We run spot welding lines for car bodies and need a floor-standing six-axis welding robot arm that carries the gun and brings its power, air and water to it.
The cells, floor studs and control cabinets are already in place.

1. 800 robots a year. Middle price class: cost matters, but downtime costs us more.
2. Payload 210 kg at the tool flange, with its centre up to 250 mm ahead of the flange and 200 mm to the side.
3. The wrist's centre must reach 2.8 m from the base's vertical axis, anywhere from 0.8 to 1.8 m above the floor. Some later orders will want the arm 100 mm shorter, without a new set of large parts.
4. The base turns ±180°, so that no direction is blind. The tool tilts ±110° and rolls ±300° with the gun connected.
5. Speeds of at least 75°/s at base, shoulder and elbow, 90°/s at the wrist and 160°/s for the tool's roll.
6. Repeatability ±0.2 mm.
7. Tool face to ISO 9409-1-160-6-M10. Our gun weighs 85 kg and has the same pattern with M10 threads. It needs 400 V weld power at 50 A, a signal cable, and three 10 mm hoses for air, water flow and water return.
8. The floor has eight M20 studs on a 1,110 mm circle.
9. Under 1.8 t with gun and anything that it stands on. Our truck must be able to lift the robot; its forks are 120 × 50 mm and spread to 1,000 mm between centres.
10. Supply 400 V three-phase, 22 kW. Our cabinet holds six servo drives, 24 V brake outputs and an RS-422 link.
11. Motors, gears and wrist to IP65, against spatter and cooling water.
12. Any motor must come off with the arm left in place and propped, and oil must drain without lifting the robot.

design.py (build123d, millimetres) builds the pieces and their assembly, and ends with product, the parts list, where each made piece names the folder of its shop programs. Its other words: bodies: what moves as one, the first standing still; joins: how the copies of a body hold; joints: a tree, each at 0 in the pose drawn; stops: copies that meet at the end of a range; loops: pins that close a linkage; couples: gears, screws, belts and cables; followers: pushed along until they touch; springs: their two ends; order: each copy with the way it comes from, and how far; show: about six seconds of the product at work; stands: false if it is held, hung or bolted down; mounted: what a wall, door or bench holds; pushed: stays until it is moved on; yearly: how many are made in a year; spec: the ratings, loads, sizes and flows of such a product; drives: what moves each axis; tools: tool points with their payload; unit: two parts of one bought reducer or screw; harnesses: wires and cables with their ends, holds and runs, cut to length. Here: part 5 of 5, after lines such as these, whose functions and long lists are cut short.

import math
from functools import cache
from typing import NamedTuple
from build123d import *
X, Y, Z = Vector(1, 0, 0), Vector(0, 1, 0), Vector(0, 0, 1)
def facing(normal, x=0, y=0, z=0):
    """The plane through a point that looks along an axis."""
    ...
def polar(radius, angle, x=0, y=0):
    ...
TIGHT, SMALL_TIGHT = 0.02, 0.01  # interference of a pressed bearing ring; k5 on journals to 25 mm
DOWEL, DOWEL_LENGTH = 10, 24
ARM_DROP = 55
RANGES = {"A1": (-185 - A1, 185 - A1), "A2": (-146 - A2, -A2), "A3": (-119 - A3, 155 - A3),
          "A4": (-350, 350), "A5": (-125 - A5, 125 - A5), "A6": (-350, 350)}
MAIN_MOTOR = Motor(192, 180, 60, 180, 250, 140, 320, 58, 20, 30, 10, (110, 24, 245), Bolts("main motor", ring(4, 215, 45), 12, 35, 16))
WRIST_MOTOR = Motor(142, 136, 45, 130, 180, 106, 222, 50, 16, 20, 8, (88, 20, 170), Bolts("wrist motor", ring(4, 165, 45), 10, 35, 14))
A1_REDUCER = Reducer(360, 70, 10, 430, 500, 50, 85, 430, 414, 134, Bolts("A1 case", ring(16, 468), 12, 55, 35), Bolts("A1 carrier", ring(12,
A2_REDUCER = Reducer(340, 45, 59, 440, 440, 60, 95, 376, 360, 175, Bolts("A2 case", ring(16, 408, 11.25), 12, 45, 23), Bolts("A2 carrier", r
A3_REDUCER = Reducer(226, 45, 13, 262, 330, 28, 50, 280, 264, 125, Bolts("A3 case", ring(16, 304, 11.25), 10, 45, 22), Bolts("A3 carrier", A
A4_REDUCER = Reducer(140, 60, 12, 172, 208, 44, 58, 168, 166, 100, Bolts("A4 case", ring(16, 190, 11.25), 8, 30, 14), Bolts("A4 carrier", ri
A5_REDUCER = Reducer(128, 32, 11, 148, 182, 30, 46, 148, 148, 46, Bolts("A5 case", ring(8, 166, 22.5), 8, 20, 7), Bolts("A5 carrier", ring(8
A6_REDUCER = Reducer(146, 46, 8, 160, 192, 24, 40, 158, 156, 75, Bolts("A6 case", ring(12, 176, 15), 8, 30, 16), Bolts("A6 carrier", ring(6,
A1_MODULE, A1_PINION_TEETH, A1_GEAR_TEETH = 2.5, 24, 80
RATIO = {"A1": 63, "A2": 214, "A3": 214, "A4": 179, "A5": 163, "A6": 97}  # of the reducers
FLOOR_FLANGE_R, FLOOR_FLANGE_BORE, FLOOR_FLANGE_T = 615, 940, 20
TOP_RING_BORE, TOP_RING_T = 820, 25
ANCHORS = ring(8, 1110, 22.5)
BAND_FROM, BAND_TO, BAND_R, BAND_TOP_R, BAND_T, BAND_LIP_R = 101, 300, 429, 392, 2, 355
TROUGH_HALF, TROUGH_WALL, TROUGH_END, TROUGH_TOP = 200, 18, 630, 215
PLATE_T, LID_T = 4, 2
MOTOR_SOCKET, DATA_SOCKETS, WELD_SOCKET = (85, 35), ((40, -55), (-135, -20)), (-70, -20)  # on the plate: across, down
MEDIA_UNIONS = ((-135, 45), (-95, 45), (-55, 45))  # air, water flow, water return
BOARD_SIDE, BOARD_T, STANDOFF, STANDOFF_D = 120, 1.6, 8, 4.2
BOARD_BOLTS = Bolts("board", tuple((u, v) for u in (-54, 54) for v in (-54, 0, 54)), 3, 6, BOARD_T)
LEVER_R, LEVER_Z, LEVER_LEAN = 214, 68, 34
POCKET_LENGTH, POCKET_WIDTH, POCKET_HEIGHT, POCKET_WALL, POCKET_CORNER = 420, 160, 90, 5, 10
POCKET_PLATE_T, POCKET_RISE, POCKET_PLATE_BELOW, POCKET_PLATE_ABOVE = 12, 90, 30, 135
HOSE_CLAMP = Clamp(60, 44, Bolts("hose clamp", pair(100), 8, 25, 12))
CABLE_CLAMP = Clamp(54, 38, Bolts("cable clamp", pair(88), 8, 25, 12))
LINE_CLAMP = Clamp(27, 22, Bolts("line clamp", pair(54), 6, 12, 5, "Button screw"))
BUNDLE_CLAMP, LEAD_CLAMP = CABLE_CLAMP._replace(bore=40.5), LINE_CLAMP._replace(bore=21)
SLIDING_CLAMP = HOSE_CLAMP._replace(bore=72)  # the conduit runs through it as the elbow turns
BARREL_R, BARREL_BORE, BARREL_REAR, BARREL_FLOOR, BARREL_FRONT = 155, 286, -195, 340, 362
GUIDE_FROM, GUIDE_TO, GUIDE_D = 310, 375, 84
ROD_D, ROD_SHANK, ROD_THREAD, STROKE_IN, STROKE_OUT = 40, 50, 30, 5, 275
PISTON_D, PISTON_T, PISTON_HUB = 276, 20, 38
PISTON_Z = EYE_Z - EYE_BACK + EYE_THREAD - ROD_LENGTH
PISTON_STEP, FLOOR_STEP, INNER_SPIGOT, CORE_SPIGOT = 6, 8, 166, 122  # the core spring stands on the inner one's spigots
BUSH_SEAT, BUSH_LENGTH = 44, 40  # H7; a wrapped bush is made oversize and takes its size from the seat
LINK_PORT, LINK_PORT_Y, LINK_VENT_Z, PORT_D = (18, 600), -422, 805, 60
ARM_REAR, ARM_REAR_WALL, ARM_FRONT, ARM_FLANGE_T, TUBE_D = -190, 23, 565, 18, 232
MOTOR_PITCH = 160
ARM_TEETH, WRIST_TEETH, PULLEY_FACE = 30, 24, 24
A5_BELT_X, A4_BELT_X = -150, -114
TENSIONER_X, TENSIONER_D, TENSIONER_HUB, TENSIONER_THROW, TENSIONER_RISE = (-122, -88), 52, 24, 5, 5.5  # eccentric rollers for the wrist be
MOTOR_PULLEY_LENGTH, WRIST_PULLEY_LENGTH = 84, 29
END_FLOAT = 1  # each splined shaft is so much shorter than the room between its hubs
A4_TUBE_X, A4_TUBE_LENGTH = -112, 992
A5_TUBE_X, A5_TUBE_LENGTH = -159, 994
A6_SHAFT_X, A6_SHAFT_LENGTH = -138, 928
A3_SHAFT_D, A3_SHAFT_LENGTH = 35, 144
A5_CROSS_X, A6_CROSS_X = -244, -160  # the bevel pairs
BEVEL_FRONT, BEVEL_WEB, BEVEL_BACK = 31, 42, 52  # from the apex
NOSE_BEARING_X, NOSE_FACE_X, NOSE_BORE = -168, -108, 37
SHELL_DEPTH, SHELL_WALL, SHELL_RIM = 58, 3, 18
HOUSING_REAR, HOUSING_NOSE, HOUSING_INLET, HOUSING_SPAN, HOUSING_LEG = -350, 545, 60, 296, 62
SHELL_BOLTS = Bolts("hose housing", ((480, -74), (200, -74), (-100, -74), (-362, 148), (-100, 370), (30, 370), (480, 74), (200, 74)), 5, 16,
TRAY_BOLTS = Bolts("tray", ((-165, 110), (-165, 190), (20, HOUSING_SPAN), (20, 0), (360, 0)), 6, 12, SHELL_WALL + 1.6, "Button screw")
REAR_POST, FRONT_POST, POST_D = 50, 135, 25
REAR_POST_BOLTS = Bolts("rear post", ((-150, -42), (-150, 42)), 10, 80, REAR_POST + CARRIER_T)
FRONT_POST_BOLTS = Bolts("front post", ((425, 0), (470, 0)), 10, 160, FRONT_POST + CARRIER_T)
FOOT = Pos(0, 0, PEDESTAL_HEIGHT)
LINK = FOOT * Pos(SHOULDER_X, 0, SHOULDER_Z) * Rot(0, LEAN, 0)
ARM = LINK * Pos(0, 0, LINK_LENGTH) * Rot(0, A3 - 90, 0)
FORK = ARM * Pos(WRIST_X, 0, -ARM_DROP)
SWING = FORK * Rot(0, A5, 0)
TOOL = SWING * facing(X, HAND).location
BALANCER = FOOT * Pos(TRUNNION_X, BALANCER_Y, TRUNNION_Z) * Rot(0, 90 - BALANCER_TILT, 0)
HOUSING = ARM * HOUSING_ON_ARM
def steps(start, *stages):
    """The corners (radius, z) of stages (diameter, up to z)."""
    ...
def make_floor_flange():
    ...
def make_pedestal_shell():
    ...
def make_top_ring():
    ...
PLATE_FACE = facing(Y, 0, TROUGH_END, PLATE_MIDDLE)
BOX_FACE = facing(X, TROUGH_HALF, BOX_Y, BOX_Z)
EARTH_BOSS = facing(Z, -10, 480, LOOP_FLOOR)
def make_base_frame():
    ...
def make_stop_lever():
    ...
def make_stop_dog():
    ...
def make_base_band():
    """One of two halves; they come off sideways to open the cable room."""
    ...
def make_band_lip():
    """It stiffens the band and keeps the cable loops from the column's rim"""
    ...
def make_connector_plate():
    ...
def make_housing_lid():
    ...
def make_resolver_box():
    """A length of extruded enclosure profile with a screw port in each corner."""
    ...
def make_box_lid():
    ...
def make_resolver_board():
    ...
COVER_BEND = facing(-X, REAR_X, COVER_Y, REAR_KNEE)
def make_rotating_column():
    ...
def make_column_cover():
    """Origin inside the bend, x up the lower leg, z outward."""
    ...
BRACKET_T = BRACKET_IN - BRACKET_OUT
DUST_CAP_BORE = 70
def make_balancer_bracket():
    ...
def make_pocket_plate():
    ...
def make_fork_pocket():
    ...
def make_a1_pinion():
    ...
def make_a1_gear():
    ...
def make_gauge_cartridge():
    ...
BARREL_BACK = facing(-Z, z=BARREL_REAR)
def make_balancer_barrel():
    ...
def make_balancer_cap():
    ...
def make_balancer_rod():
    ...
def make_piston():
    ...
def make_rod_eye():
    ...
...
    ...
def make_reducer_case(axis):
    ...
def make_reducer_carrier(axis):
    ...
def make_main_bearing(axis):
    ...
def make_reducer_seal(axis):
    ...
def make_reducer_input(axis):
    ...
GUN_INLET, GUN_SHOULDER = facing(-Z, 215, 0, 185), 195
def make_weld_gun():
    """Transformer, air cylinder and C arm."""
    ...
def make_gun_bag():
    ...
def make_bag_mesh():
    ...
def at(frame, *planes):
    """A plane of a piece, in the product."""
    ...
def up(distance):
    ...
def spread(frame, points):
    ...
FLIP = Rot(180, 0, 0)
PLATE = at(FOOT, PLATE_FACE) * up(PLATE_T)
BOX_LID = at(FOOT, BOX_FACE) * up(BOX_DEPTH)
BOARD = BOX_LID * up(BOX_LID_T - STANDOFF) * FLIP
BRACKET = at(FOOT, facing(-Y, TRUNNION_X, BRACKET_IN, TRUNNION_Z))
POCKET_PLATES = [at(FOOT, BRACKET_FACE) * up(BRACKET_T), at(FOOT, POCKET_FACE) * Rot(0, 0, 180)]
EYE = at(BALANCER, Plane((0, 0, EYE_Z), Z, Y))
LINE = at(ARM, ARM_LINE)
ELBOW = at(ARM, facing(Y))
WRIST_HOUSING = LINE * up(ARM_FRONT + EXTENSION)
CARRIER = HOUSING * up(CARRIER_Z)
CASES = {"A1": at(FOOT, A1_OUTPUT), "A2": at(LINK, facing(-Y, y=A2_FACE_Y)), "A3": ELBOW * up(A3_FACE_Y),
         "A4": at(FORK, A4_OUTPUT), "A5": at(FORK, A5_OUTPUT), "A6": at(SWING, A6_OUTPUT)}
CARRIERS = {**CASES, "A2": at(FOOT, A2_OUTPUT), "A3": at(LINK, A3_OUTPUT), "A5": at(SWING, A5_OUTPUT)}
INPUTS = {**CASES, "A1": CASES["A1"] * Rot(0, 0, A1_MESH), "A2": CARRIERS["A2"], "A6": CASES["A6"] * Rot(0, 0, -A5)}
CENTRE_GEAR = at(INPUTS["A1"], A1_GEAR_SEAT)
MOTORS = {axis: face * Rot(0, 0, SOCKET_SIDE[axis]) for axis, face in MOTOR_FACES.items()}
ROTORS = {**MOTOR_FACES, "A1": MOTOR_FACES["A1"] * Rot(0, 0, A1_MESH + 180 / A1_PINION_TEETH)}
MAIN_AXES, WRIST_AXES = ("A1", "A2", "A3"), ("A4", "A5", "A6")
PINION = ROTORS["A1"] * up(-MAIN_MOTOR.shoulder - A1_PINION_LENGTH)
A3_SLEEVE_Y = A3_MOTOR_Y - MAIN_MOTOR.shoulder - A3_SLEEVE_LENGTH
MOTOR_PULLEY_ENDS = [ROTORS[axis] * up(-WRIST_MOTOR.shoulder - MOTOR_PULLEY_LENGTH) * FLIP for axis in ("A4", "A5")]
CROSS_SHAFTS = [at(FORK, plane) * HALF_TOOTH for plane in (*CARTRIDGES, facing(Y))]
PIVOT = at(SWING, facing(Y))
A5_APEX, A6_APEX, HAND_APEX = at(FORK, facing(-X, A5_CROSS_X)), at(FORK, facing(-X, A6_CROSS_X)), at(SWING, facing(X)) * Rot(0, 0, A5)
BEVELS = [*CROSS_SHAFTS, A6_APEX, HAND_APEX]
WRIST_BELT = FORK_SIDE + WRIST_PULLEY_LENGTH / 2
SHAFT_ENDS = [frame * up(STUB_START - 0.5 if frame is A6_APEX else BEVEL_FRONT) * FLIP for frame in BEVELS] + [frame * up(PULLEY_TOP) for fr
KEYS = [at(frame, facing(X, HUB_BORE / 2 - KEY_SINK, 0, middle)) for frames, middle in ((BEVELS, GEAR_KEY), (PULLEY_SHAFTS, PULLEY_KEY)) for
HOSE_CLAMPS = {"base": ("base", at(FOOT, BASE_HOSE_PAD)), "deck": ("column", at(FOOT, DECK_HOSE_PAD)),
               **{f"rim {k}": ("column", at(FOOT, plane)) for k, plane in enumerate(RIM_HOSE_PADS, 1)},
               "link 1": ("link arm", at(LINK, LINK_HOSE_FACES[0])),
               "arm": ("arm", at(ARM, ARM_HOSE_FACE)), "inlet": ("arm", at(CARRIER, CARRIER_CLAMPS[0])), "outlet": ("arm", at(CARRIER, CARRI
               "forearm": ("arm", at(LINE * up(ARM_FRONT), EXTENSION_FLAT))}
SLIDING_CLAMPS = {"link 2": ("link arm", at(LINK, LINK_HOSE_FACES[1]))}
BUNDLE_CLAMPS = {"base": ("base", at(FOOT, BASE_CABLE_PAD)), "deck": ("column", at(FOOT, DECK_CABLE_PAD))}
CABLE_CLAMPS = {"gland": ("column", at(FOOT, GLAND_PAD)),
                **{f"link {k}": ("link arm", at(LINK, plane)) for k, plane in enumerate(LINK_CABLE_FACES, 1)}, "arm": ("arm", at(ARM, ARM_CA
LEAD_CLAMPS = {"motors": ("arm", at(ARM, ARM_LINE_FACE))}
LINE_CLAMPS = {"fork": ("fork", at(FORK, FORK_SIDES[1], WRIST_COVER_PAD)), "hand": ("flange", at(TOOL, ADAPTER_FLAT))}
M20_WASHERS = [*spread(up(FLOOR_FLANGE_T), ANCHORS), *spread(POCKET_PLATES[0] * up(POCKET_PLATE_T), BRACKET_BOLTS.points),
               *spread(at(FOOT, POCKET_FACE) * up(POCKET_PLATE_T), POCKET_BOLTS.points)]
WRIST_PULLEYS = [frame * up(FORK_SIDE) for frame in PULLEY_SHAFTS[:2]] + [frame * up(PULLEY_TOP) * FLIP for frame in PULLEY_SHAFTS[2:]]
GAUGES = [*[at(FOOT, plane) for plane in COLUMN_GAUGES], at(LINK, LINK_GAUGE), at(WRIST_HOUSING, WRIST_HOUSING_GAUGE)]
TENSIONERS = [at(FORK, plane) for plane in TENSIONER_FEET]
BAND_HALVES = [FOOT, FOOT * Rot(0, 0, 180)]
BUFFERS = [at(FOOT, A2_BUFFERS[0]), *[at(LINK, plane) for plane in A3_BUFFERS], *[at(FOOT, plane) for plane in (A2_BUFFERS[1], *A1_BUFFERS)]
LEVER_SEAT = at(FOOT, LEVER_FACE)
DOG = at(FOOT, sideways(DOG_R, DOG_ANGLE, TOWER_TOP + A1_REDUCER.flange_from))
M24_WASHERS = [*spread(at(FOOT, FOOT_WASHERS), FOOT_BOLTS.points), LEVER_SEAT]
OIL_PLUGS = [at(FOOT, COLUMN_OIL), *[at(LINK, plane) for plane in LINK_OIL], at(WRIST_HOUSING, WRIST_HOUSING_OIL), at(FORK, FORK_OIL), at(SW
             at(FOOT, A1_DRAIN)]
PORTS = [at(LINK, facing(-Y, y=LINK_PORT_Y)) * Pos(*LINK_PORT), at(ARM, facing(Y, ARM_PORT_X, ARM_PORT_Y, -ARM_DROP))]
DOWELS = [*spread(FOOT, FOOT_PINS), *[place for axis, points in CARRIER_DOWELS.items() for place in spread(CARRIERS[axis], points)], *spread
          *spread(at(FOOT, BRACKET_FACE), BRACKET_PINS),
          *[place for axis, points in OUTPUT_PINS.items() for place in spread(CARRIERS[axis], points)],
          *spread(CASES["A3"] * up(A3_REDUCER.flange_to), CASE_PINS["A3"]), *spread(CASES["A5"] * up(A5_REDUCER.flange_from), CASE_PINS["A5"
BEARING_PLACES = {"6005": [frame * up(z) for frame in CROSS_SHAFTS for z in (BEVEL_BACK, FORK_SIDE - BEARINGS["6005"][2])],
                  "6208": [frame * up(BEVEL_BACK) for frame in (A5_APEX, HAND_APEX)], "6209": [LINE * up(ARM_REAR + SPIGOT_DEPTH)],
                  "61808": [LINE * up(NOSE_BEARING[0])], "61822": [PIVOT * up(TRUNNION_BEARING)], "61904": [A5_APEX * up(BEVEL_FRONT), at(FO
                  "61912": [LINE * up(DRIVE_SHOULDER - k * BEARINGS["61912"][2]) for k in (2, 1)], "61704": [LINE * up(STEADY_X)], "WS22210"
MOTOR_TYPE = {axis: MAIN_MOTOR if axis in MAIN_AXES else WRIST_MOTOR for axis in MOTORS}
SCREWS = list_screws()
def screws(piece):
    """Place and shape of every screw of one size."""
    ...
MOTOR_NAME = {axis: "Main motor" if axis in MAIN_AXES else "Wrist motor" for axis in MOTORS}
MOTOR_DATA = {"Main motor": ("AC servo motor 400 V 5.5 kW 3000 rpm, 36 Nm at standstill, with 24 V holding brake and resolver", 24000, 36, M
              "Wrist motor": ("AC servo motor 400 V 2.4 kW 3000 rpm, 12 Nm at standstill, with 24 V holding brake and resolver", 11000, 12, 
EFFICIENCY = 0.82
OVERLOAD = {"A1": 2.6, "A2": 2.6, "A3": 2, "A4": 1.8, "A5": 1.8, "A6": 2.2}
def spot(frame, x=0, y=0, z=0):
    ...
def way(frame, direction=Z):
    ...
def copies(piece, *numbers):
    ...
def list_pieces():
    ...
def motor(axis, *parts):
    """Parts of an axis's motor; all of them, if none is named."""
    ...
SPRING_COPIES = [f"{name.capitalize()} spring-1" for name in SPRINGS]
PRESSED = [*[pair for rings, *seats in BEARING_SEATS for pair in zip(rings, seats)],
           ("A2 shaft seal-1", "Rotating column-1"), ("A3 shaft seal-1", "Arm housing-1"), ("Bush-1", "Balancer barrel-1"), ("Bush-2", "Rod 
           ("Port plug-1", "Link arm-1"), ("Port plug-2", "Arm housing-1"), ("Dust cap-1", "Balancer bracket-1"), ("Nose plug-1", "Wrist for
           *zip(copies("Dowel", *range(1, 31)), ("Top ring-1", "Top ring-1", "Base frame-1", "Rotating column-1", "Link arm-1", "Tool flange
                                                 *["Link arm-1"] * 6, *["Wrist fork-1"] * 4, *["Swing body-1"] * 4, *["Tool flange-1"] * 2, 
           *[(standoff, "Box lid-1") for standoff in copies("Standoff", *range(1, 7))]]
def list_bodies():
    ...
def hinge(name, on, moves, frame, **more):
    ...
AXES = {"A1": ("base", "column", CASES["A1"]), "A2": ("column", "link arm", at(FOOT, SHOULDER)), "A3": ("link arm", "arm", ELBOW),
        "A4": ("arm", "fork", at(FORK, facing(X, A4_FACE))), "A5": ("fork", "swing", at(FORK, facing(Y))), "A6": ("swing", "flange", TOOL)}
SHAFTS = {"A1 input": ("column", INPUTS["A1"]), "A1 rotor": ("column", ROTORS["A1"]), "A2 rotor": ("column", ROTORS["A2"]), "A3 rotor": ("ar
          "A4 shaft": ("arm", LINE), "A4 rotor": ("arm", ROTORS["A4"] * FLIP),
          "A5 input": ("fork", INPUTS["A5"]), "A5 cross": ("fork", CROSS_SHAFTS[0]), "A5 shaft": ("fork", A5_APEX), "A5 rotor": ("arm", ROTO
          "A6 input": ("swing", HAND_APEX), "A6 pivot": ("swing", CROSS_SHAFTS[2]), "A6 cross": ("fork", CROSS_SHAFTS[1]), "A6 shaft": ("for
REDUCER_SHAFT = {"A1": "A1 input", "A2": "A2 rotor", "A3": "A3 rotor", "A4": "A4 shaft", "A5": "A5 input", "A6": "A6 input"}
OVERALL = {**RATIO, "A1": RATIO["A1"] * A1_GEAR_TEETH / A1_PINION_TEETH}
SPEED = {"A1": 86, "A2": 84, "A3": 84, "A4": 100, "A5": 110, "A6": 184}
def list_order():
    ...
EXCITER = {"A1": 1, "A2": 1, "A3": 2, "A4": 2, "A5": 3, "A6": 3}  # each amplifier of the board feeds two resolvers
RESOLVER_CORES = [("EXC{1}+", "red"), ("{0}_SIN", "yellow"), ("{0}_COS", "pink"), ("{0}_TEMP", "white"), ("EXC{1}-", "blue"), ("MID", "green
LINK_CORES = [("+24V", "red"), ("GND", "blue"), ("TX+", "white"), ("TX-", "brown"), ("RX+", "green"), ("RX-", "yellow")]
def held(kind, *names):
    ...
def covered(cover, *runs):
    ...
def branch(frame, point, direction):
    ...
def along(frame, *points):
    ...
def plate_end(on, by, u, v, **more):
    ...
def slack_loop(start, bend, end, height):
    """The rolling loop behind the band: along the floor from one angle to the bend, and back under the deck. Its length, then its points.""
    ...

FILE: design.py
def cable_set():
    earth = next(f"{screw.piece}-{screw.number}" for screw in SCREWS if screw.fixing == "earth")
    ends = {"data": plate_end("Data socket-1", "solder", *DATA_SOCKETS[0], row=[1, 0, 0], pitch=2.5), "link": {"board": "Resolver board-1", "ref": "J7"},
            "frame": plate_end("Motor socket-1", "screw", MOTOR_SOCKET[0] - 50, MOTOR_SOCKET[1]),
            "earth": {"on": earth, "by": "ring M6", "at": spot(at(FOOT, EARTH_BOSS), z=LOCK_WASHER_T), "out": [0, 1, 0], "row": [0, 0, 1]}}
    cables = [{"kind": "6x0.25 screened twisted pair cable", "d": 6.2, "from": "data", "to": "link",
               "cores": [[net, str(pin), str(pin), colour, 0.3 if pin < 3 else 0.03] for pin, (net, colour) in enumerate(LINK_CORES, 1)]}]
    for k, (axis, frame) in enumerate(MOTORS.items(), 1):
        (x, y, z), (size, d, amps, brake) = MOTOR_TYPE[axis].socket, (4, 13, 16, 1.3) if axis in MAIN_AXES else (1.5, 10, 8, 0.8)
        ends[f"{axis} drive"] = plate_end("Motor socket-1", "screw", MOTOR_SOCKET[0] - 50 + 16 * k, MOTOR_SOCKET[1], row=[0, 0, 1], pitch=5)
        ends[f"{axis} channel"] = {"board": "Resolver board-1", "ref": f"J{k}", "keyed": "by lead length and axis label"}
        for name, side in (("motor", 1), ("resolver", -1)):
            ends[f"{axis} {name}"] = {"on": motor(axis, "housing")[0], "by": "M23", "at": spot(frame, x, side * y, z), "out": way(frame, -Z), "keyed": "power and signal inserts differ"}
        cores = [("U", "black", amps), ("V", "brown", amps), ("W", "grey", amps), ("PE", "green-yellow", 0), ("BRAKE+", "red 1 mm2", brake), ("BRAKE-", "blue 1 mm2", brake)]
        cables += [{"kind": f"4x{size}+2x1 screened robot cable 1000 V", "d": d, "from": f"{axis} drive", "to": f"{axis} motor",
                    "cores": [[net if net == "PE" else f"{axis}_{net}", str(pin), str(pin), colour, load] for pin, (net, colour, load) in enumerate(cores, 1)]},
                   {"kind": "8x0.25 screened twisted pair robot cable", "d": 6.8, "from": f"{axis} channel", "to": f"{axis} resolver",
                    "cores": [[net.format(axis, EXCITER[axis]), str(pin), str(pin), colour, 0.03] for pin, (net, colour) in enumerate(RESOLVER_CORES, 1)]}]
    holds = {**held("bundle"), **held("cable"), **held("lead"), "plate": branch(FOOT, (115, 392, 78), (0.3, -1, 0)), "box": branch(FOOT, (105, 480, 115), (0, -1, -0.5)),
             "A1": branch(FOOT, (-305, 185, 490), (0.8, 0.3, 0.4)), "A2": branch(FOOT, (-40, 238, 510), (1, 0, 0)),
             "A3": branch(ARM, (140, 150, 150), (-0.8, 0.6, 0)), "A4": branch(ARM, (-70, 150, 140), (-1, -0.1, -0.2)), "A6": branch(ARM, (-150, 132, -5), (-0.3, 0.1, -1))}
    runs = [*[[f"{axis} drive", 235, "plate"] for axis in MOTORS], *[[f"{axis} channel", length, "box"] for axis, length in zip(MOTORS, (245, 225, 215, 220, 230, 250))],
            *covered("ties", ["box", 101, "plate"], ["plate", 210, "base"], ["deck", 360, *along(FOOT, (-270, 195, 352), (-350, 150, 425)), "A1"], ["A1", 285, "A2"],
                     ["A2", 490, *along(FOOT, (90, 222, 485), (185, 130, 455)), "gland"], ["A3", 225, "A4"], ["A4", 140, "motors"], ["motors", 51, "A6"]),
            *covered("braid", ["base", *slack_loop(45, -42, 122, CABLE_CLAMP.height), "deck"]),
            *covered("conduit 40", ["gland", 790, *along(FOOT, (215, -170, 452), (290, -255, 475), (385, -285, 560)), "link 1"],
                     ["link 1", 1262, *along(LINK, (35, -275, 300), (10, -250, 950)), "link 2"], ["arm", 175, "A3"]),
            *covered("spiral", ["link 2", 880, *along(LINK, (-40, -370, 1295), (-160, -390, 1325), (-270, -330, 1250), (-250, -200, 1140)), "arm"])]
    for name, leads in (("motor", (215, 200, 255, 180, 320)), ("resolver", (200, 235, 245, 165, 295))):
        runs += [[axis, length, f"{axis} {name}"] for axis, length in zip(("A1", "A3", "A4", "A6"), leads)]
        runs += [["A2", 515, *along(FOOT, (58, 205, 590), (85, 135, 655), (170, 118, 685)), f"A2 {name}"], ["A6", leads[-1], spot(ARM, -180, 140, -140), f"A5 {name}"]]
    data = {key: ends.pop(key) for key in ("data", "link")}
    bond = {key: ends.pop(key) for key in ("frame", "earth")}
    return [{"name": "Cable set", "after": "@connector plate", "ends": ends, "holds": holds, "runs": runs, "cables": cables[1:]},
            {"name": "Data lead", "after": "@connector plate", "ends": data, "runs": [["data", 290, "link"]], "cables": cables[:1]},
            {"name": "Earth lead", "after": "@connector plate", "ends": bond, "runs": [["frame", 140, "earth"]], "wires": [["PE", "frame.1", "earth.1", "6 mm2 green-yellow"]]}]

def tool_lines():
    media = list(zip(("air", "flow", "return"), ("blue", "green", "red"), MEDIA_UNIONS))
    ends = {"weld": plate_end("Weld socket-1", "screw", *WELD_SOCKET, row=[1, 0, 0], pitch=11), "signal": plate_end("Data socket-2", "solder", *DATA_SOCKETS[1], row=[1, 0, 0], pitch=3),
            **{name: plate_end(f"Hose union-{k}", "fitting", *place) for k, (name, _, place) in enumerate(media, 1)}}
    lines, inlet = list(ends), at(TOOL, GUN_INLET)
    for name, by, u, v in zip(lines, ("screw", "M12 4", "fitting", "fitting", "fitting"), (30, -30, -30, -30, 30), (-30, -45, 0, 45, 45)):
        ends[f"gun {name}"] = {"on": "Weld gun-1", "by": by, "at": spot(inlet, u, v), "out": way(inlet), **({"row": way(inlet, Y), "pitch": 14} if name == "weld" else {})}
    holds = {**held("hose"), **held("line", "fork", "hand"), "plate": branch(FOOT, (-110, 390, 80), (-0.25, -1, 0)), "gun": branch(TOOL, (205, 60, 25), (0.3, -0.6, 0.7))}
    rim = lambda *angles: along(FOOT, *[(*polar(470, a), 380) for a in angles])
    runs = [*[[name, 238, "plate"] for name in lines], *[["gun", length, f"gun {name}"] for name, length in zip(lines, (180, 130, 185, 210, 210))],
            *covered("ties", ["arm", 750, *along(ARM, (370, 200, 90), (360, 360, 150), (240, 340, 255)), "inlet"], ["hand", 265, spot(TOOL, 125, 120, 20), "gun"]),
            *covered("conduit 32", ["base", *slack_loop(135, 285, 205, HOSE_CLAMP.height), "deck"]),
            *covered("conduit 45", ["plate", 210, "base"], ["deck", 595, *along(FOOT, (-335, 0, 330), (-376, 150, 368), (-372, 270, 375)), "rim 1"], ["rim 1", 552, *rim(103, 80), "rim 2"], ["rim 2", 642, *rim(32, 6), "rim 3"],
                     ["rim 3", 885, *along(FOOT, (395, -310, 378), (370, -470, 440), (365, -520, 600), (365, -490, 780)), "link 1"],
                     ["link 1", 1920, *along(LINK, (8, -466, 480), (0, -440, 780)), *along(SLIDING_CLAMPS["link 2"][1], *[(0, y, SLIDING_CLAMP.height) for y in (-55, 0, 50)]),
                      *along(LINK, (-60, -490, 1200), (-200, -480, 1250), (-340, -390, 1225), (-375, -250, 1165), (-345, -110, 1135)), "arm"],
                     ["inlet", 1400, *along(HOUSING, (-140, HOUSING_SPAN, -10), (-290, HOUSING_SPAN / 2, -10), (-140, 0, -10), (250, 0, -12)), "outlet"],
                     ["outlet", 450, *along(ARM, (680, 30, 200), (700, 130, 80)), "forearm"]),
            *covered("braid", ["forearm", 1350, *along(ARM, (690, 260, -170), (750, 480, -100), (830, 520, 30), (890, 330, -20)), "fork"],
                     ["fork", 1340, *along(ARM, (1250, 260, -50), (1350, 480, 80), (1280, 480, 240), (1240, 200, 250)), "hand"])]
    return [{"name": "Tool lines", "after": "@connector plate", "ends": ends, "holds": holds, "runs": runs,
             "wires": [[net, f"weld.{pin}", f"gun weld.{pin}", f"16 mm2 flex 600 V {colour}", amps] for pin, (net, colour, amps) in enumerate((("L1", "orange", 50), ("L2", "orange", 50), ("PE", "green-yellow", 0)), 1)],
             "cables": [{"kind": "4x0.5 screened robot cable", "d": 6.5, "from": "signal", "to": "gun signal",
                         "cores": [[net, str(pin), str(pin), colour, 0.4] for pin, (net, colour) in enumerate((("GUN_24V", "brown"), ("GUN_CLOSE", "white"), ("GUN_0V", "blue"), ("GUN_OPEN", "black")), 1)]},
                        *[{"kind": f"PU hose {colour}", "d": 10, "from": name, "to": f"gun {name}"} for name, colour, _ in media]]}]


if __name__ == "__main__":
    base_band = make_base_band()
    band_lip = make_band_lip()
    pocket_plate = make_pocket_plate()
    fork_pocket = make_fork_pocket()
    gauge = make_gauge_cartridge()
    a6_sleeve = make_a6_sleeve()
    motor_pulley = make_motor_pulley()
    wrist_cover = make_wrist_cover()
    cartridge = make_bearing_cartridge()
    cross_shaft = make_cross_shaft()
    bevel_gear = make_bevel_gear()
    wrist_pulley = make_wrist_pulley()
    rear_post = make_rear_post()
    front_post = make_front_post()
    arm_belt = make_belt(ARM_TEETH, MOTOR_PITCH)
    bush = make_tube(BUSH_SEAT + 3 * TIGHT, ROD_D, BUSH_LENGTH)
    buffer = make_buffer()
    tensioner_hub = make_tensioner_hub()
    tensioner_roller = make_tensioner_roller()
    oil_plug = make_oil_plug()
    port_plug = make_hole_plug(PORT_D)
    data_socket = make_bulkhead(23, 22, 26)
    union = make_bulkhead(20, 18, 34)
    data_nut = make_nut(23, LOCK_NUT_T)
    union_nut = make_nut(20, LOCK_NUT_T)
    key = make_key()
    dowel = make_dowel()
    pulley_washer = make_tube(24, 8.4, HEAVY_WASHER_T)
    tray_washer = make_tube(18, 6.4, WASHER_T[6])
    end_washer = make_tube(24, 8.4, WASHER_T[8])
    washer_m20 = make_tube(37, 21, WASHER_T[20])
    washer_m24 = make_tube(44, 25, WASHER_T[24])
    anchor = make_round(steps(-ANCHOR_LENGTH, (20, 0)))
    nut_m20 = make_nut(20, 18)
    nut_m5 = make_nut(5, 4.7)
    standoff = make_tube(STANDOFF_D, 3, STANDOFF)
    assembly = Compound(children=[
        Pos() * make_floor_flange(),  # Floor flange-1
        up(FLOOR_FLANGE_T) * make_pedestal_shell(),  # Pedestal shell-1
        FOOT * up(-TOP_RING_T) * make_top_ring(),  # Top ring-1
        FOOT * make_base_frame(),  # Base frame-1
        LEVER_SEAT * up(WASHER_T[24]) * Rot(0, 0, LEVER_LEAN) * make_stop_lever(),  # Stop lever-1
        DOG * make_stop_dog(),  # Stop dog-1
        *[place * base_band for place in BAND_HALVES],  # Base band
        *[place * up(BAND_TO - BAND_T) * band_lip for place in BAND_HALVES],  # Band lip
        at(FOOT, PLATE_FACE) * make_connector_plate(),  # Connector plate-1
        FOOT * up(TROUGH_TOP) * make_housing_lid(),  # Housing lid-1
        at(FOOT, BOX_FACE) * make_resolver_box(),  # Resolver box-1
        BOX_LID * make_box_lid(),  # Box lid-1
        BOARD * make_resolver_board(),  # Resolver board-1
        FOOT * make_rotating_column(),  # Rotating column-1
        at(FOOT, COVER_BEND) * make_column_cover(),  # Column cover-1
        BRACKET * make_balancer_bracket(),  # Balancer bracket-1
        *[place * pocket_plate for place in POCKET_PLATES],  # Pocket plate
        *[place * Pos(0, POCKET_RISE, POCKET_PLATE_T + POCKET_WIDTH / 2) * fork_pocket for place in POCKET_PLATES],  # Fork pocket
        PINION * make_a1_pinion(),  # A1 pinion-1
        CENTRE_GEAR * make_a1_gear(),  # A1 gear-1
        *[place * gauge for place in GAUGES],  # Gauge cartridge
        BALANCER * make_balancer_barrel(),  # Balancer barrel-1
        at(BALANCER, BARREL_BACK) * make_balancer_cap(),  # Balancer cap-1
        BALANCER * up(PISTON_Z) * make_balancer_rod(),  # Balancer rod-1
        BALANCER * up(PISTON_Z) * make_piston(),  # Piston-1
        BALANCER * up(PISTON_Z + PISTON_T) * make_outer_spring(),  # Outer spring-1
        BALANCER * up(PISTON_Z + PISTON_T) * make_inner_spring(),  # Inner spring-1
        BALANCER * up(PISTON_Z + PISTON_T + PISTON_STEP) * make_core_spring(),  # Core spring-1
        EYE * make_rod_eye(),  # Rod eye-1
        at(LINK, PIN_FOOT) * make_rod_pin(),  # Rod pin-1
        LINK * make_link_arm(),  # Link arm-1
        ARM * make_arm_housing(),  # Arm housing-1
        LINE * up(ARM_FRONT) * make_arm_extension(),  # Arm extension-1
        WRIST_HOUSING * make_wrist_housing(),  # Wrist housing-1
        ELBOW * up(A3_SLEEVE_Y + SPLINE_END - A3_SHAFT_LENGTH + END_FLOAT / 2) * make_a3_shaft(),  # A3 shaft-1
        ELBOW * up(A3_SLEEVE_Y) * make_a3_sleeve(),  # A3 sleeve-1
        LINE * up(A4_TUBE_X + END_FLOAT / 2) * make_a4_tube(),  # A4 tube-1
        LINE * up(A5_TUBE_X + END_FLOAT / 2) * make_a5_tube(),  # A5 tube-1
        LINE * up(A6_SHAFT_X + END_FLOAT / 2) * make_a6_shaft(),  # A6 shaft-1
        LINE * up(ARM_REAR + WRIST_MOTOR.shoulder) * a6_sleeve,  # A6 sleeve-1
        LINE * up(A6_SHAFT_X + A6_SHAFT_LENGTH - SPLINE_END) * a6_sleeve,  # A6 sleeve-2
        MOTOR_PULLEY_ENDS[0] * FLIP * motor_pulley,  # Motor pulley-1
        MOTOR_PULLEY_ENDS[1] * up(-MOTOR_PULLEY_LENGTH) * motor_pulley,  # Motor pulley-2
        LINE * make_a4_pulley(),  # A4 pulley-1
        LINE * make_a5_pulley(),  # A5 pulley-1
        FORK * make_wrist_fork(),  # Wrist fork-1
        *[at(FORK, place) * wrist_cover for place in FORK_SIDES],  # Wrist cover
        A5_APEX * make_a5_pinion(),  # A5 pinion-1
        A6_APEX * make_a6_wrist_shaft(),  # A6 wrist shaft-1
        *[at(FORK, place) * cartridge for place in CARTRIDGES],  # Bearing cartridge
        *[place * cross_shaft for place in CROSS_SHAFTS],  # Cross shaft
        *[place * bevel_gear for place in BEVELS],  # Bevel gear
        *[place * wrist_pulley for place in WRIST_PULLEYS],  # Wrist pulley
        A6_APEX * up(BEVEL_FRONT - SPACER_LENGTH) * make_gear_spacer(),  # Gear spacer-1
        PIVOT * make_swing_trunnion(),  # Swing trunnion-1
        SWING * make_swing_body(),  # Swing body-1
        TOOL * make_tool_flange(),  # Tool flange-1
        TOOL * make_gun_adapter(),  # Gun adapter-1
        CARRIER * make_hose_carrier(),  # Hose carrier-1
        *[place * rear_post for place in spread(CARRIER * up(-REAR_POST), REAR_POST_BOLTS.points)],  # Rear post
        *[place * front_post for place in spread(CARRIER * up(-FRONT_POST), FRONT_POST_BOLTS.points)],  # Front post
        HOUSING * make_hose_tray(),  # Hose tray-1
        HOUSING * make_hose_lid(),  # Hose lid-1
        *[MOTORS[axis] * make_motor_housing(MAIN_MOTOR) for axis in MAIN_AXES],  # Main motor housing
        *[MOTORS[axis] * make_motor_part(MAIN_MOTOR, "stator") for axis in MAIN_AXES],  # Main motor stator
        *[MOTORS[axis] * make_motor_part(MAIN_MOTOR, "brake") for axis in MAIN_AXES],  # Main motor brake
        *[MOTORS[axis] * make_motor_part(MAIN_MOTOR, "resolver") for axis in MAIN_AXES],  # Main motor resolver
        *[MOTORS[axis] * make_motor_part(MAIN_MOTOR, "front bearing") for axis in MAIN_AXES],  # Main motor front bearing
        *[MOTORS[axis] * make_motor_part(MAIN_MOTOR, "rear bearing") for axis in MAIN_AXES],  # Main motor rear bearing
        *[ROTORS[axis] * make_rotor(MAIN_MOTOR) for axis in MAIN_AXES],  # Main motor rotor
        *[MOTORS[axis] * make_motor_housing(WRIST_MOTOR) for axis in WRIST_AXES],  # Wrist motor housing
        *[MOTORS[axis] * make_motor_part(WRIST_MOTOR, "stator") for axis in WRIST_AXES],  # Wrist motor stator
        *[MOTORS[axis] * make_motor_part(WRIST_MOTOR, "brake") for axis in WRIST_AXES],  # Wrist motor brake
        *[MOTORS[axis] * make_motor_part(WRIST_MOTOR, "resolver") for axis in WRIST_AXES],  # Wrist motor resolver
        *[MOTORS[axis] * make_motor_part(WRIST_MOTOR, "front bearing") for axis in WRIST_AXES],  # Wrist motor front bearing
        *[MOTORS[axis] * make_motor_part(WRIST_MOTOR, "rear bearing") for axis in WRIST_AXES],  # Wrist motor rear bearing
        *[ROTORS[axis] * make_rotor(WRIST_MOTOR) for axis in WRIST_AXES],  # Wrist motor rotor
        CASES["A1"] * make_reducer_case("A1"),  # A1 reducer case-1
        CARRIERS["A1"] * make_reducer_carrier("A1"),  # A1 reducer carrier-1
        INPUTS["A1"] * make_reducer_input("A1"),  # A1 reducer input-1
        CASES["A1"] * up(A1_REDUCER.nose) * make_reducer_seal("A1"),  # A1 reducer seal-1
        *[CASES["A1"] * up(z) * make_main_bearing("A1") for z in main_bearing("A1")[2]],  # A1 main bearing
        CASES["A2"] * make_reducer_case("A2"),  # A2 reducer case-1
        CARRIERS["A2"] * make_reducer_carrier("A2"),  # A2 reducer carrier-1
        INPUTS["A2"] * make_reducer_input("A2"),  # A2 reducer input-1
        CASES["A2"] * up(A2_REDUCER.nose) * make_reducer_seal("A2"),  # A2 reducer seal-1
        *[CASES["A2"] * up(z) * make_main_bearing("A2") for z in main_bearing("A2")[2]],  # A2 main bearing
        CASES["A3"] * make_reducer_case("A3"),  # A3 reducer case-1
        CARRIERS["A3"] * make_reducer_carrier("A3"),  # A3 reducer carrier-1
        INPUTS["A3"] * make_reducer_input("A3"),  # A3 reducer input-1
        CASES["A3"] * up(A3_REDUCER.nose) * make_reducer_seal("A3"),  # A3 reducer seal-1
        *[CASES["A3"] * up(z) * make_main_bearing("A3") for z in main_bearing("A3")[2]],  # A3 main bearing
        CASES["A4"] * make_reducer_case("A4"),  # A4 reducer case-1
        CARRIERS["A4"] * make_reducer_carrier("A4"),  # A4 reducer carrier-1
        INPUTS["A4"] * make_reducer_input("A4"),  # A4 reducer input-1
        CASES["A4"] * up(A4_REDUCER.nose) * make_reducer_seal("A4"),  # A4 reducer seal-1
        *[CASES["A4"] * up(z) * make_main_bearing("A4") for z in main_bearing("A4")[2]],  # A4 main bearing
        CASES["A5"] * make_reducer_case("A5"),  # A5 reducer case-1
        CARRIERS["A5"] * make_reducer_carrier("A5"),  # A5 reducer carrier-1
        INPUTS["A5"] * make_reducer_input("A5"),  # A5 reducer input-1
        CASES["A5"] * up(A5_REDUCER.nose) * make_reducer_seal("A5"),  # A5 reducer seal-1
        *[CASES["A5"] * up(z) * make_main_bearing("A5") for z in main_bearing("A5")[2]],  # A5 main bearing
        CASES["A6"] * make_reducer_case("A6"),  # A6 reducer case-1
        CARRIERS["A6"] * make_reducer_carrier("A6"),  # A6 reducer carrier-1
        INPUTS["A6"] * make_reducer_input("A6"),  # A6 reducer input-1
        CASES["A6"] * up(A6_REDUCER.nose) * make_reducer_seal("A6"),  # A6 reducer seal-1
        *[CASES["A6"] * up(z) * make_main_bearing("A6") for z in main_bearing("A6")[2]],  # A6 main bearing
        *[place * make_bearing_ring("6005", "inner") for place in BEARING_PLACES["6005"]],  # Bearing 6005 inner
        *[place * make_bearing_ring("6005", "outer") for place in BEARING_PLACES["6005"]],  # Bearing 6005 outer
        *[place * make_bearing_ring("6208", "inner") for place in BEARING_PLACES["6208"]],  # Bearing 6208 inner
        *[place * make_bearing_ring("6208", "outer") for place in BEARING_PLACES["6208"]],  # Bearing 6208 outer
        *[place * make_bearing_ring("6209", "inner") for place in BEARING_PLACES["6209"]],  # Bearing 6209 inner
        *[place * make_bearing_ring("6209", "outer") for place in BEARING_PLACES["6209"]],  # Bearing 6209 outer
        *[place * make_bearing_ring("61704", "inner") for place in BEARING_PLACES["61704"]],  # Bearing 61704 inner
        *[place * make_bearing_ring("61704", "outer") for place in BEARING_PLACES["61704"]],  # Bearing 61704 outer
        *[place * make_bearing_ring("61808", "inner") for place in BEARING_PLACES["61808"]],  # Bearing 61808 inner
        *[place * make_bearing_ring("61808", "outer") for place in BEARING_PLACES["61808"]],  # Bearing 61808 outer
        *[place * make_bearing_ring("61822", "inner") for place in BEARING_PLACES["61822"]],  # Bearing 61822 inner
        *[place * make_bearing_ring("61822", "outer") for place in BEARING_PLACES["61822"]],  # Bearing 61822 outer
        *[place * make_bearing_ring("61904", "inner") for place in BEARING_PLACES["61904"]],  # Bearing 61904 inner
        *[place * make_bearing_ring("61904", "outer") for place in BEARING_PLACES["61904"]],  # Bearing 61904 outer
        *[place * make_bearing_ring("61912", "inner") for place in BEARING_PLACES["61912"]],  # Bearing 61912 inner
        *[place * make_bearing_ring("61912", "outer") for place in BEARING_PLACES["61912"]],  # Bearing 61912 outer
        *[place * make_bearing_ring("WS22210", "inner") for place in BEARING_PLACES["WS22210"]],  # Bearing WS22210 inner
        *[place * make_bearing_ring("WS22210", "outer") for place in BEARING_PLACES["WS22210"]],  # Bearing WS22210 outer
        *[at(ARM, Plane((x, 0, -ARM_DROP), way, X)) * arm_belt for x, way in ((A4_BELT_X, Z), (A5_BELT_X, -Z))],  # Arm belt
        at(FORK, CARTRIDGES[0]) * up(WRIST_BELT) * make_belt(WRIST_TEETH, -A5_CROSS_X),  # A5 wrist belt-1
        at(FORK, CARTRIDGES[1]) * up(WRIST_BELT) * make_belt(WRIST_TEETH, -A6_CROSS_X),  # A6 wrist belt-1
        CARRIERS["A2"] * up(-9) * make_lip_seal(A2_REDUCER.bore, 62, 8),  # A2 shaft seal-1
        ELBOW * up(A3_POCKET_Y + 8) * FLIP * make_lip_seal(A3_SHAFT_D, 52, 7),  # A3 shaft seal-1
        *[place * bush for place in (BALANCER * up(GUIDE_TO - BUSH_LENGTH), EYE * up(-BUSH_LENGTH / 2))],  # Bush
        BALANCER * up(GUIDE_TO) * make_gaiter(),  # Gaiter-1
        BALANCER * up(GUIDE_TO - GAITER_CUFF + 0.5) * make_tube(GUIDE_D + 6.6, GUIDE_D + 5.4, 5),  # Gaiter clamp-1
        *[place * buffer for place in BUFFERS],  # Buffer
        LEVER_SEAT * make_shoulder_screw(),  # Lever screw-1
        *[place * tensioner_hub for place in TENSIONERS],  # Tensioner hub
        *[place * Pos(0, -TENSIONER_THROW) * tensioner_roller for place in TENSIONERS],  # Tensioner roller
        *[place * oil_plug for place in OIL_PLUGS],  # Oil plug
        *[place * port_plug for place in PORTS],  # Port plug
        at(FORK, facing(X, NOSE_FACE_X)) * make_hole_plug(NOSE_BORE),  # Nose plug-1
        BRACKET * up(BRACKET_T) * make_hole_plug(DUST_CAP_BORE),  # Dust cap-1
        *[place * make_clamp(HOSE_CLAMP) for _, place in HOSE_CLAMPS.values()],  # Hose clamp
        *[place * make_clamp(SLIDING_CLAMP) for _, place in SLIDING_CLAMPS.values()],  # Sliding clamp
        *[place * make_clamp(BUNDLE_CLAMP) for _, place in BUNDLE_CLAMPS.values()],  # Bundle clamp
        *[place * make_clamp(LEAD_CLAMP) for _, place in LEAD_CLAMPS.values()],  # Lead clamp
        *[place * make_clamp(CABLE_CLAMP) for _, place in CABLE_CLAMPS.values()],  # Cable clamp
        *[place * make_clamp(LINE_CLAMP) for _, place in LINE_CLAMPS.values()],  # Line clamp
        PLATE * Pos(*MOTOR_SOCKET) * make_motor_socket(),  # Motor socket-1
        *[place * data_socket for place in spread(PLATE, DATA_SOCKETS)],  # Data socket
        PLATE * Pos(*WELD_SOCKET) * make_bulkhead(40, 38, 36),  # Weld socket-1
        *[place * union for place in spread(PLATE, MEDIA_UNIONS)],  # Hose union
        *[place * FLIP * data_nut for place in spread(PLATE * up(-PLATE_T), DATA_SOCKETS)],  # Data nut
        PLATE * Pos(*WELD_SOCKET, -PLATE_T) * FLIP * make_nut(40, LOCK_NUT_T),  # Weld nut-1
        *[place * FLIP * union_nut for place in spread(PLATE * up(-PLATE_T), MEDIA_UNIONS)],  # Union nut
        TOOL * make_weld_gun(),  # Weld gun-1
        TOOL * make_gun_bag(),  # Gun bag-1
        TOOL * make_bag_mesh(),  # Bag mesh-1
        *[place * key for place in KEYS],  # Key
        *[place * up(-DOWEL_LENGTH / 2) * dowel for place in DOWELS],  # Dowel
        *[place * pulley_washer for place in MOTOR_PULLEY_ENDS],  # Pulley washer
        *[place * tray_washer for place in spread(at(HOUSING, TRAY_FLOOR), TRAY_BOLTS.points)],  # Tray washer
        at(FOOT, EARTH_BOSS) * make_tube(11, 6.4, LOCK_WASHER_T),  # Earth lock washer-1
        *[place * end_washer for place in SHAFT_ENDS],  # End washer
        PINION * FLIP * make_tube(36, 10.5, HEAVY_WASHER_T),  # Pinion washer-1
        *[place * washer_m20 for place in M20_WASHERS],  # Washer M20
        *[place * washer_m24 for place in M24_WASHERS],  # Washer M24
        *[place * anchor for place in spread(up(ANCHOR_LENGTH), ANCHORS)],  # Anchor stud
        *[place * nut_m20 for place in spread(up(FLOOR_FLANGE_T + WASHER_T[20]), ANCHORS)],  # Nut M20
        *[place * FLIP * nut_m5 for place in spread(HOUSING * up(-SHELL_WALL), SHELL_BOLTS.points)],  # Nut M5
        *[place * standoff for place in spread(BOARD * up(-STANDOFF), BOARD_BOLTS.points)],  # Standoff
        *[place * screw for place, screw in screws("Button screw M6x12")],  # Button screw M6x12
        *[place * screw for place, screw in screws("Button screw M6x16")],  # Button screw M6x16
        *[place * screw for place, screw in screws("Button screw M8x16")],  # Button screw M8x16
        *[place * screw for place, screw in screws("Button screw M10x30")],  # Button screw M10x30
        *[place * screw for place, screw in screws("Cap screw M3x6")],  # Cap screw M3x6
        *[place * screw for place, screw in screws("Cap screw M4x10")],  # Cap screw M4x10
        *[place * screw for place, screw in screws("Cap screw M5x16")],  # Cap screw M5x16
        *[place * screw for place, screw in screws("Cap screw M6x16")],  # Cap screw M6x16
        *[place * screw for place, screw in screws("Cap screw M6x40")],  # Cap screw M6x40
        *[place * screw for place, screw in screws("Cap screw M6x100")],  # Cap screw M6x100
        *[place * screw for place, screw in screws("Cap screw M8x20")],  # Cap screw M8x20
        *[place * screw for place, screw in screws("Cap screw M8x25")],  # Cap screw M8x25
        *[place * screw for place, screw in screws("Cap screw M8x30")],  # Cap screw M8x30
        *[place * screw for place, screw in screws("Cap screw M8x40")],  # Cap screw M8x40
        *[place * screw for place, screw in screws("Cap screw M8x70")],  # Cap screw M8x70
        *[place * screw for place, screw in screws("Cap screw M10x35")],  # Cap screw M10x35
        *[place * screw for place, screw in screws("Cap screw M10x45")],  # Cap screw M10x45
        *[place * screw for place, screw in screws("Cap screw M10x50")],  # Cap screw M10x50
        *[place * screw for place, screw in screws("Cap screw M10x80")],  # Cap screw M10x80
        *[place * screw for place, screw in screws("Cap screw M10x90")],  # Cap screw M10x90
        *[place * screw for place, screw in screws("Cap screw M10x160")],  # Cap screw M10x160
        *[place * screw for place, screw in screws("Cap screw M12x35")],  # Cap screw M12x35
        *[place * screw for place, screw in screws("Cap screw M12x45")],  # Cap screw M12x45
        *[place * screw for place, screw in screws("Cap screw M12x55")],  # Cap screw M12x55
        *[place * screw for place, screw in screws("Cap screw M12x60")],  # Cap screw M12x60
        *[place * screw for place, screw in screws("Cap screw M12x70")],  # Cap screw M12x70
        *[place * screw for place, screw in screws("Cap screw M12x150")],  # Cap screw M12x150
        *[place * screw for place, screw in screws("Cap screw M16x60")],  # Cap screw M16x60
        *[place * screw for place, screw in screws("Cap screw M16x70")],  # Cap screw M16x70
        *[place * screw for place, screw in screws("Hex bolt M20x45")],  # Hex bolt M20x45
        *[place * screw for place, screw in screws("Hex bolt M20x110")],  # Hex bolt M20x110
        *[place * screw for place, screw in screws("Hex bolt M24x60")],  # Hex bolt M24x60
    ])

product = {
    "name": "Six-axis spot welding robot, 210 kg class",
    "yearly": 800,
    "pieces": list_pieces(),
    "bodies": list_bodies(),
    "joins": [*[[piece, seat, "press"] for piece, seat in PRESSED],
              ["Bearing 61704 inner-1", "A6 shaft-1", "glue"], ["Gaiter clamp-1", "Gaiter-1", "clamp"], ["Pedestal shell-1", "Floor flange-1", "weld"], ["Top ring-1", "Pedestal shell-1", "weld"],
              *[[f"{piece}-{k}", f"{seat}-{k}", "weld"] for piece, seat in (("Fork pocket", "Pocket plate"), ("Band lip", "Base band")) for k in (1, 2)]],
    # Beyond its range the swing body of A5 meets the fork
    "joints": [*[hinge(axis, *AXES[axis], range=list(RANGES[axis])) for axis in AXES],
               *[hinge(name, on, name, frame) for name, (on, frame) in SHAFTS.items()],
               hinge("trailing stop", "base", "lever", LEVER_SEAT, range=[-2 * LEVER_LEAN, 0]),
               hinge("trunnion", "column", "barrel", at(BALANCER, facing(Y))),
               {"name": "stroke", "type": "slide", "on": "barrel", "moves": "rod", "at": spot(BALANCER, z=GUIDE_TO), "axis": way(BALANCER), "range": [-STROKE_IN, STROKE_OUT]}],
    "stops": [{"joint": "trailing stop", "at": angle, "between": ["Stop lever-1", name]} for angle, name in zip((0, -2 * LEVER_LEAN), copies("Buffer", 5, 6))],
    "followers": [{"joint": "trailing stop", "between": ["Stop lever-1", "Stop dog-1"], "pushed": True}],
    "loops": [{"between": ["rod", "link arm"], "at": spot(EYE), "axis": [0, 1, 0]}],

    "couples": [*[{"follows": shaft, "drive": axis, "ratio": -RATIO[axis], "between": [f"{axis} reducer input-1", f"{axis} reducer {'case' if axis == 'A2' else 'carrier'}-1"], "unit": True}
                  for axis, shaft in REDUCER_SHAFT.items()],
                {"follows": "A1 rotor", "drive": "A1 input", "ratio": -A1_GEAR_TEETH / A1_PINION_TEETH, "between": ["A1 pinion-1", "A1 gear-1"]},
                {"follows": "A4 rotor", "drive": "A4 shaft", "between": ["Motor pulley-1", "A4 pulley-1"], "belt": "Arm belt-1"},
                {"follows": "A5 cross", "drive": "A5 input", "between": ["Wrist pulley-1", "Wrist pulley-4"], "belt": "A5 wrist belt-1"},
                {"follows": "A5 shaft", "drive": "A5 cross", "ratio": -1, "between": ["A5 pinion-1", "Bevel gear-1"]},
                {"follows": "A5 rotor", "drive": "A5 shaft", "between": ["Motor pulley-2", "A5 pulley-1"], "belt": "Arm belt-2"},
                {"follows": "A6 pivot", "drive": "A6 input", "ratio": -1, "between": ["Bevel gear-3", "Bevel gear-5"]},
                {"follows": "A6 cross", "drive": "A6 pivot", "between": ["Wrist pulley-2", "Wrist pulley-3"], "belt": "A6 wrist belt-1"},
                {"follows": "A6 shaft", "drive": "A6 cross", "ratio": -1, "between": ["Bevel gear-4", "Bevel gear-2"]}],
    "springs": [{"copy": name, "from": ["barrel", spot(BALANCER, z=BARREL_FLOOR - floor)], "to": ["rod", spot(BALANCER, z=PISTON_Z + PISTON_T + piston)]}
                for name, floor, piston in zip(SPRING_COPIES, (0, 0, FLOOR_STEP), (0, 0, PISTON_STEP))],
    "drives": [{"joint": axis, "by": motor(axis, "stator", "rotor"), "rated": round(MOTOR_DATA[MOTOR_NAME[axis]][2] * OVERALL[axis] * EFFICIENCY, -1),
                "peak": round(OVERLOAD[axis] * MOTOR_DATA[MOTOR_NAME[axis]][2] * OVERALL[axis] * EFFICIENCY, -2), "speed": SPEED[axis], "brake": True,
                **{"A5": {"with": "A4"}, "A6": {"with": "A4"}}.get(axis, {})} for axis in AXES],
    "tools": [{"on": "Tool flange-1", "at": spot(TOOL), "payload_kg": 210}],  # the gun and its adapter are 90 kg of this, not a load beside it
    "harnesses": cable_set() + tool_lines(),
    "order": list_order(),
    "show": [{"move": {"A2": -6, "A3": 9, "A5": -3}, "seconds": 0.8},
             {"move": {"A1": 20, "A2": -14, "A3": 22, "A4": 15, "A5": -8, "A6": 40}, "seconds": 1.2},
             {"move": {"A1": -60, "A2": 20, "A3": 90, "A4": 0, "A5": 60, "A6": 0}, "seconds": 1.5},
             {"move": {"A1": -100, "A2": 40, "A3": 160, "A4": -40, "A5": 140, "A6": -90}, "seconds": 1.5},
             {"move": {"A1": 0, "A2": 0, "A3": 0, "A4": 0, "A5": 0, "A6": 0}, "seconds": 2.5}],
    "stands": False,
    "mounted": ["Floor flange-1", *copies("Anchor stud", *range(1, 9))],
    # IP65 holds for motors, reducers and wrist; connector housing and resolver box are only covered
    "spec": {"grams": 1267000 + 210000 + 90000, "volts": 400, "watts": 22000, "ip": 65, "mates": [["Tool flange-1", "PCD 160"]]},
}
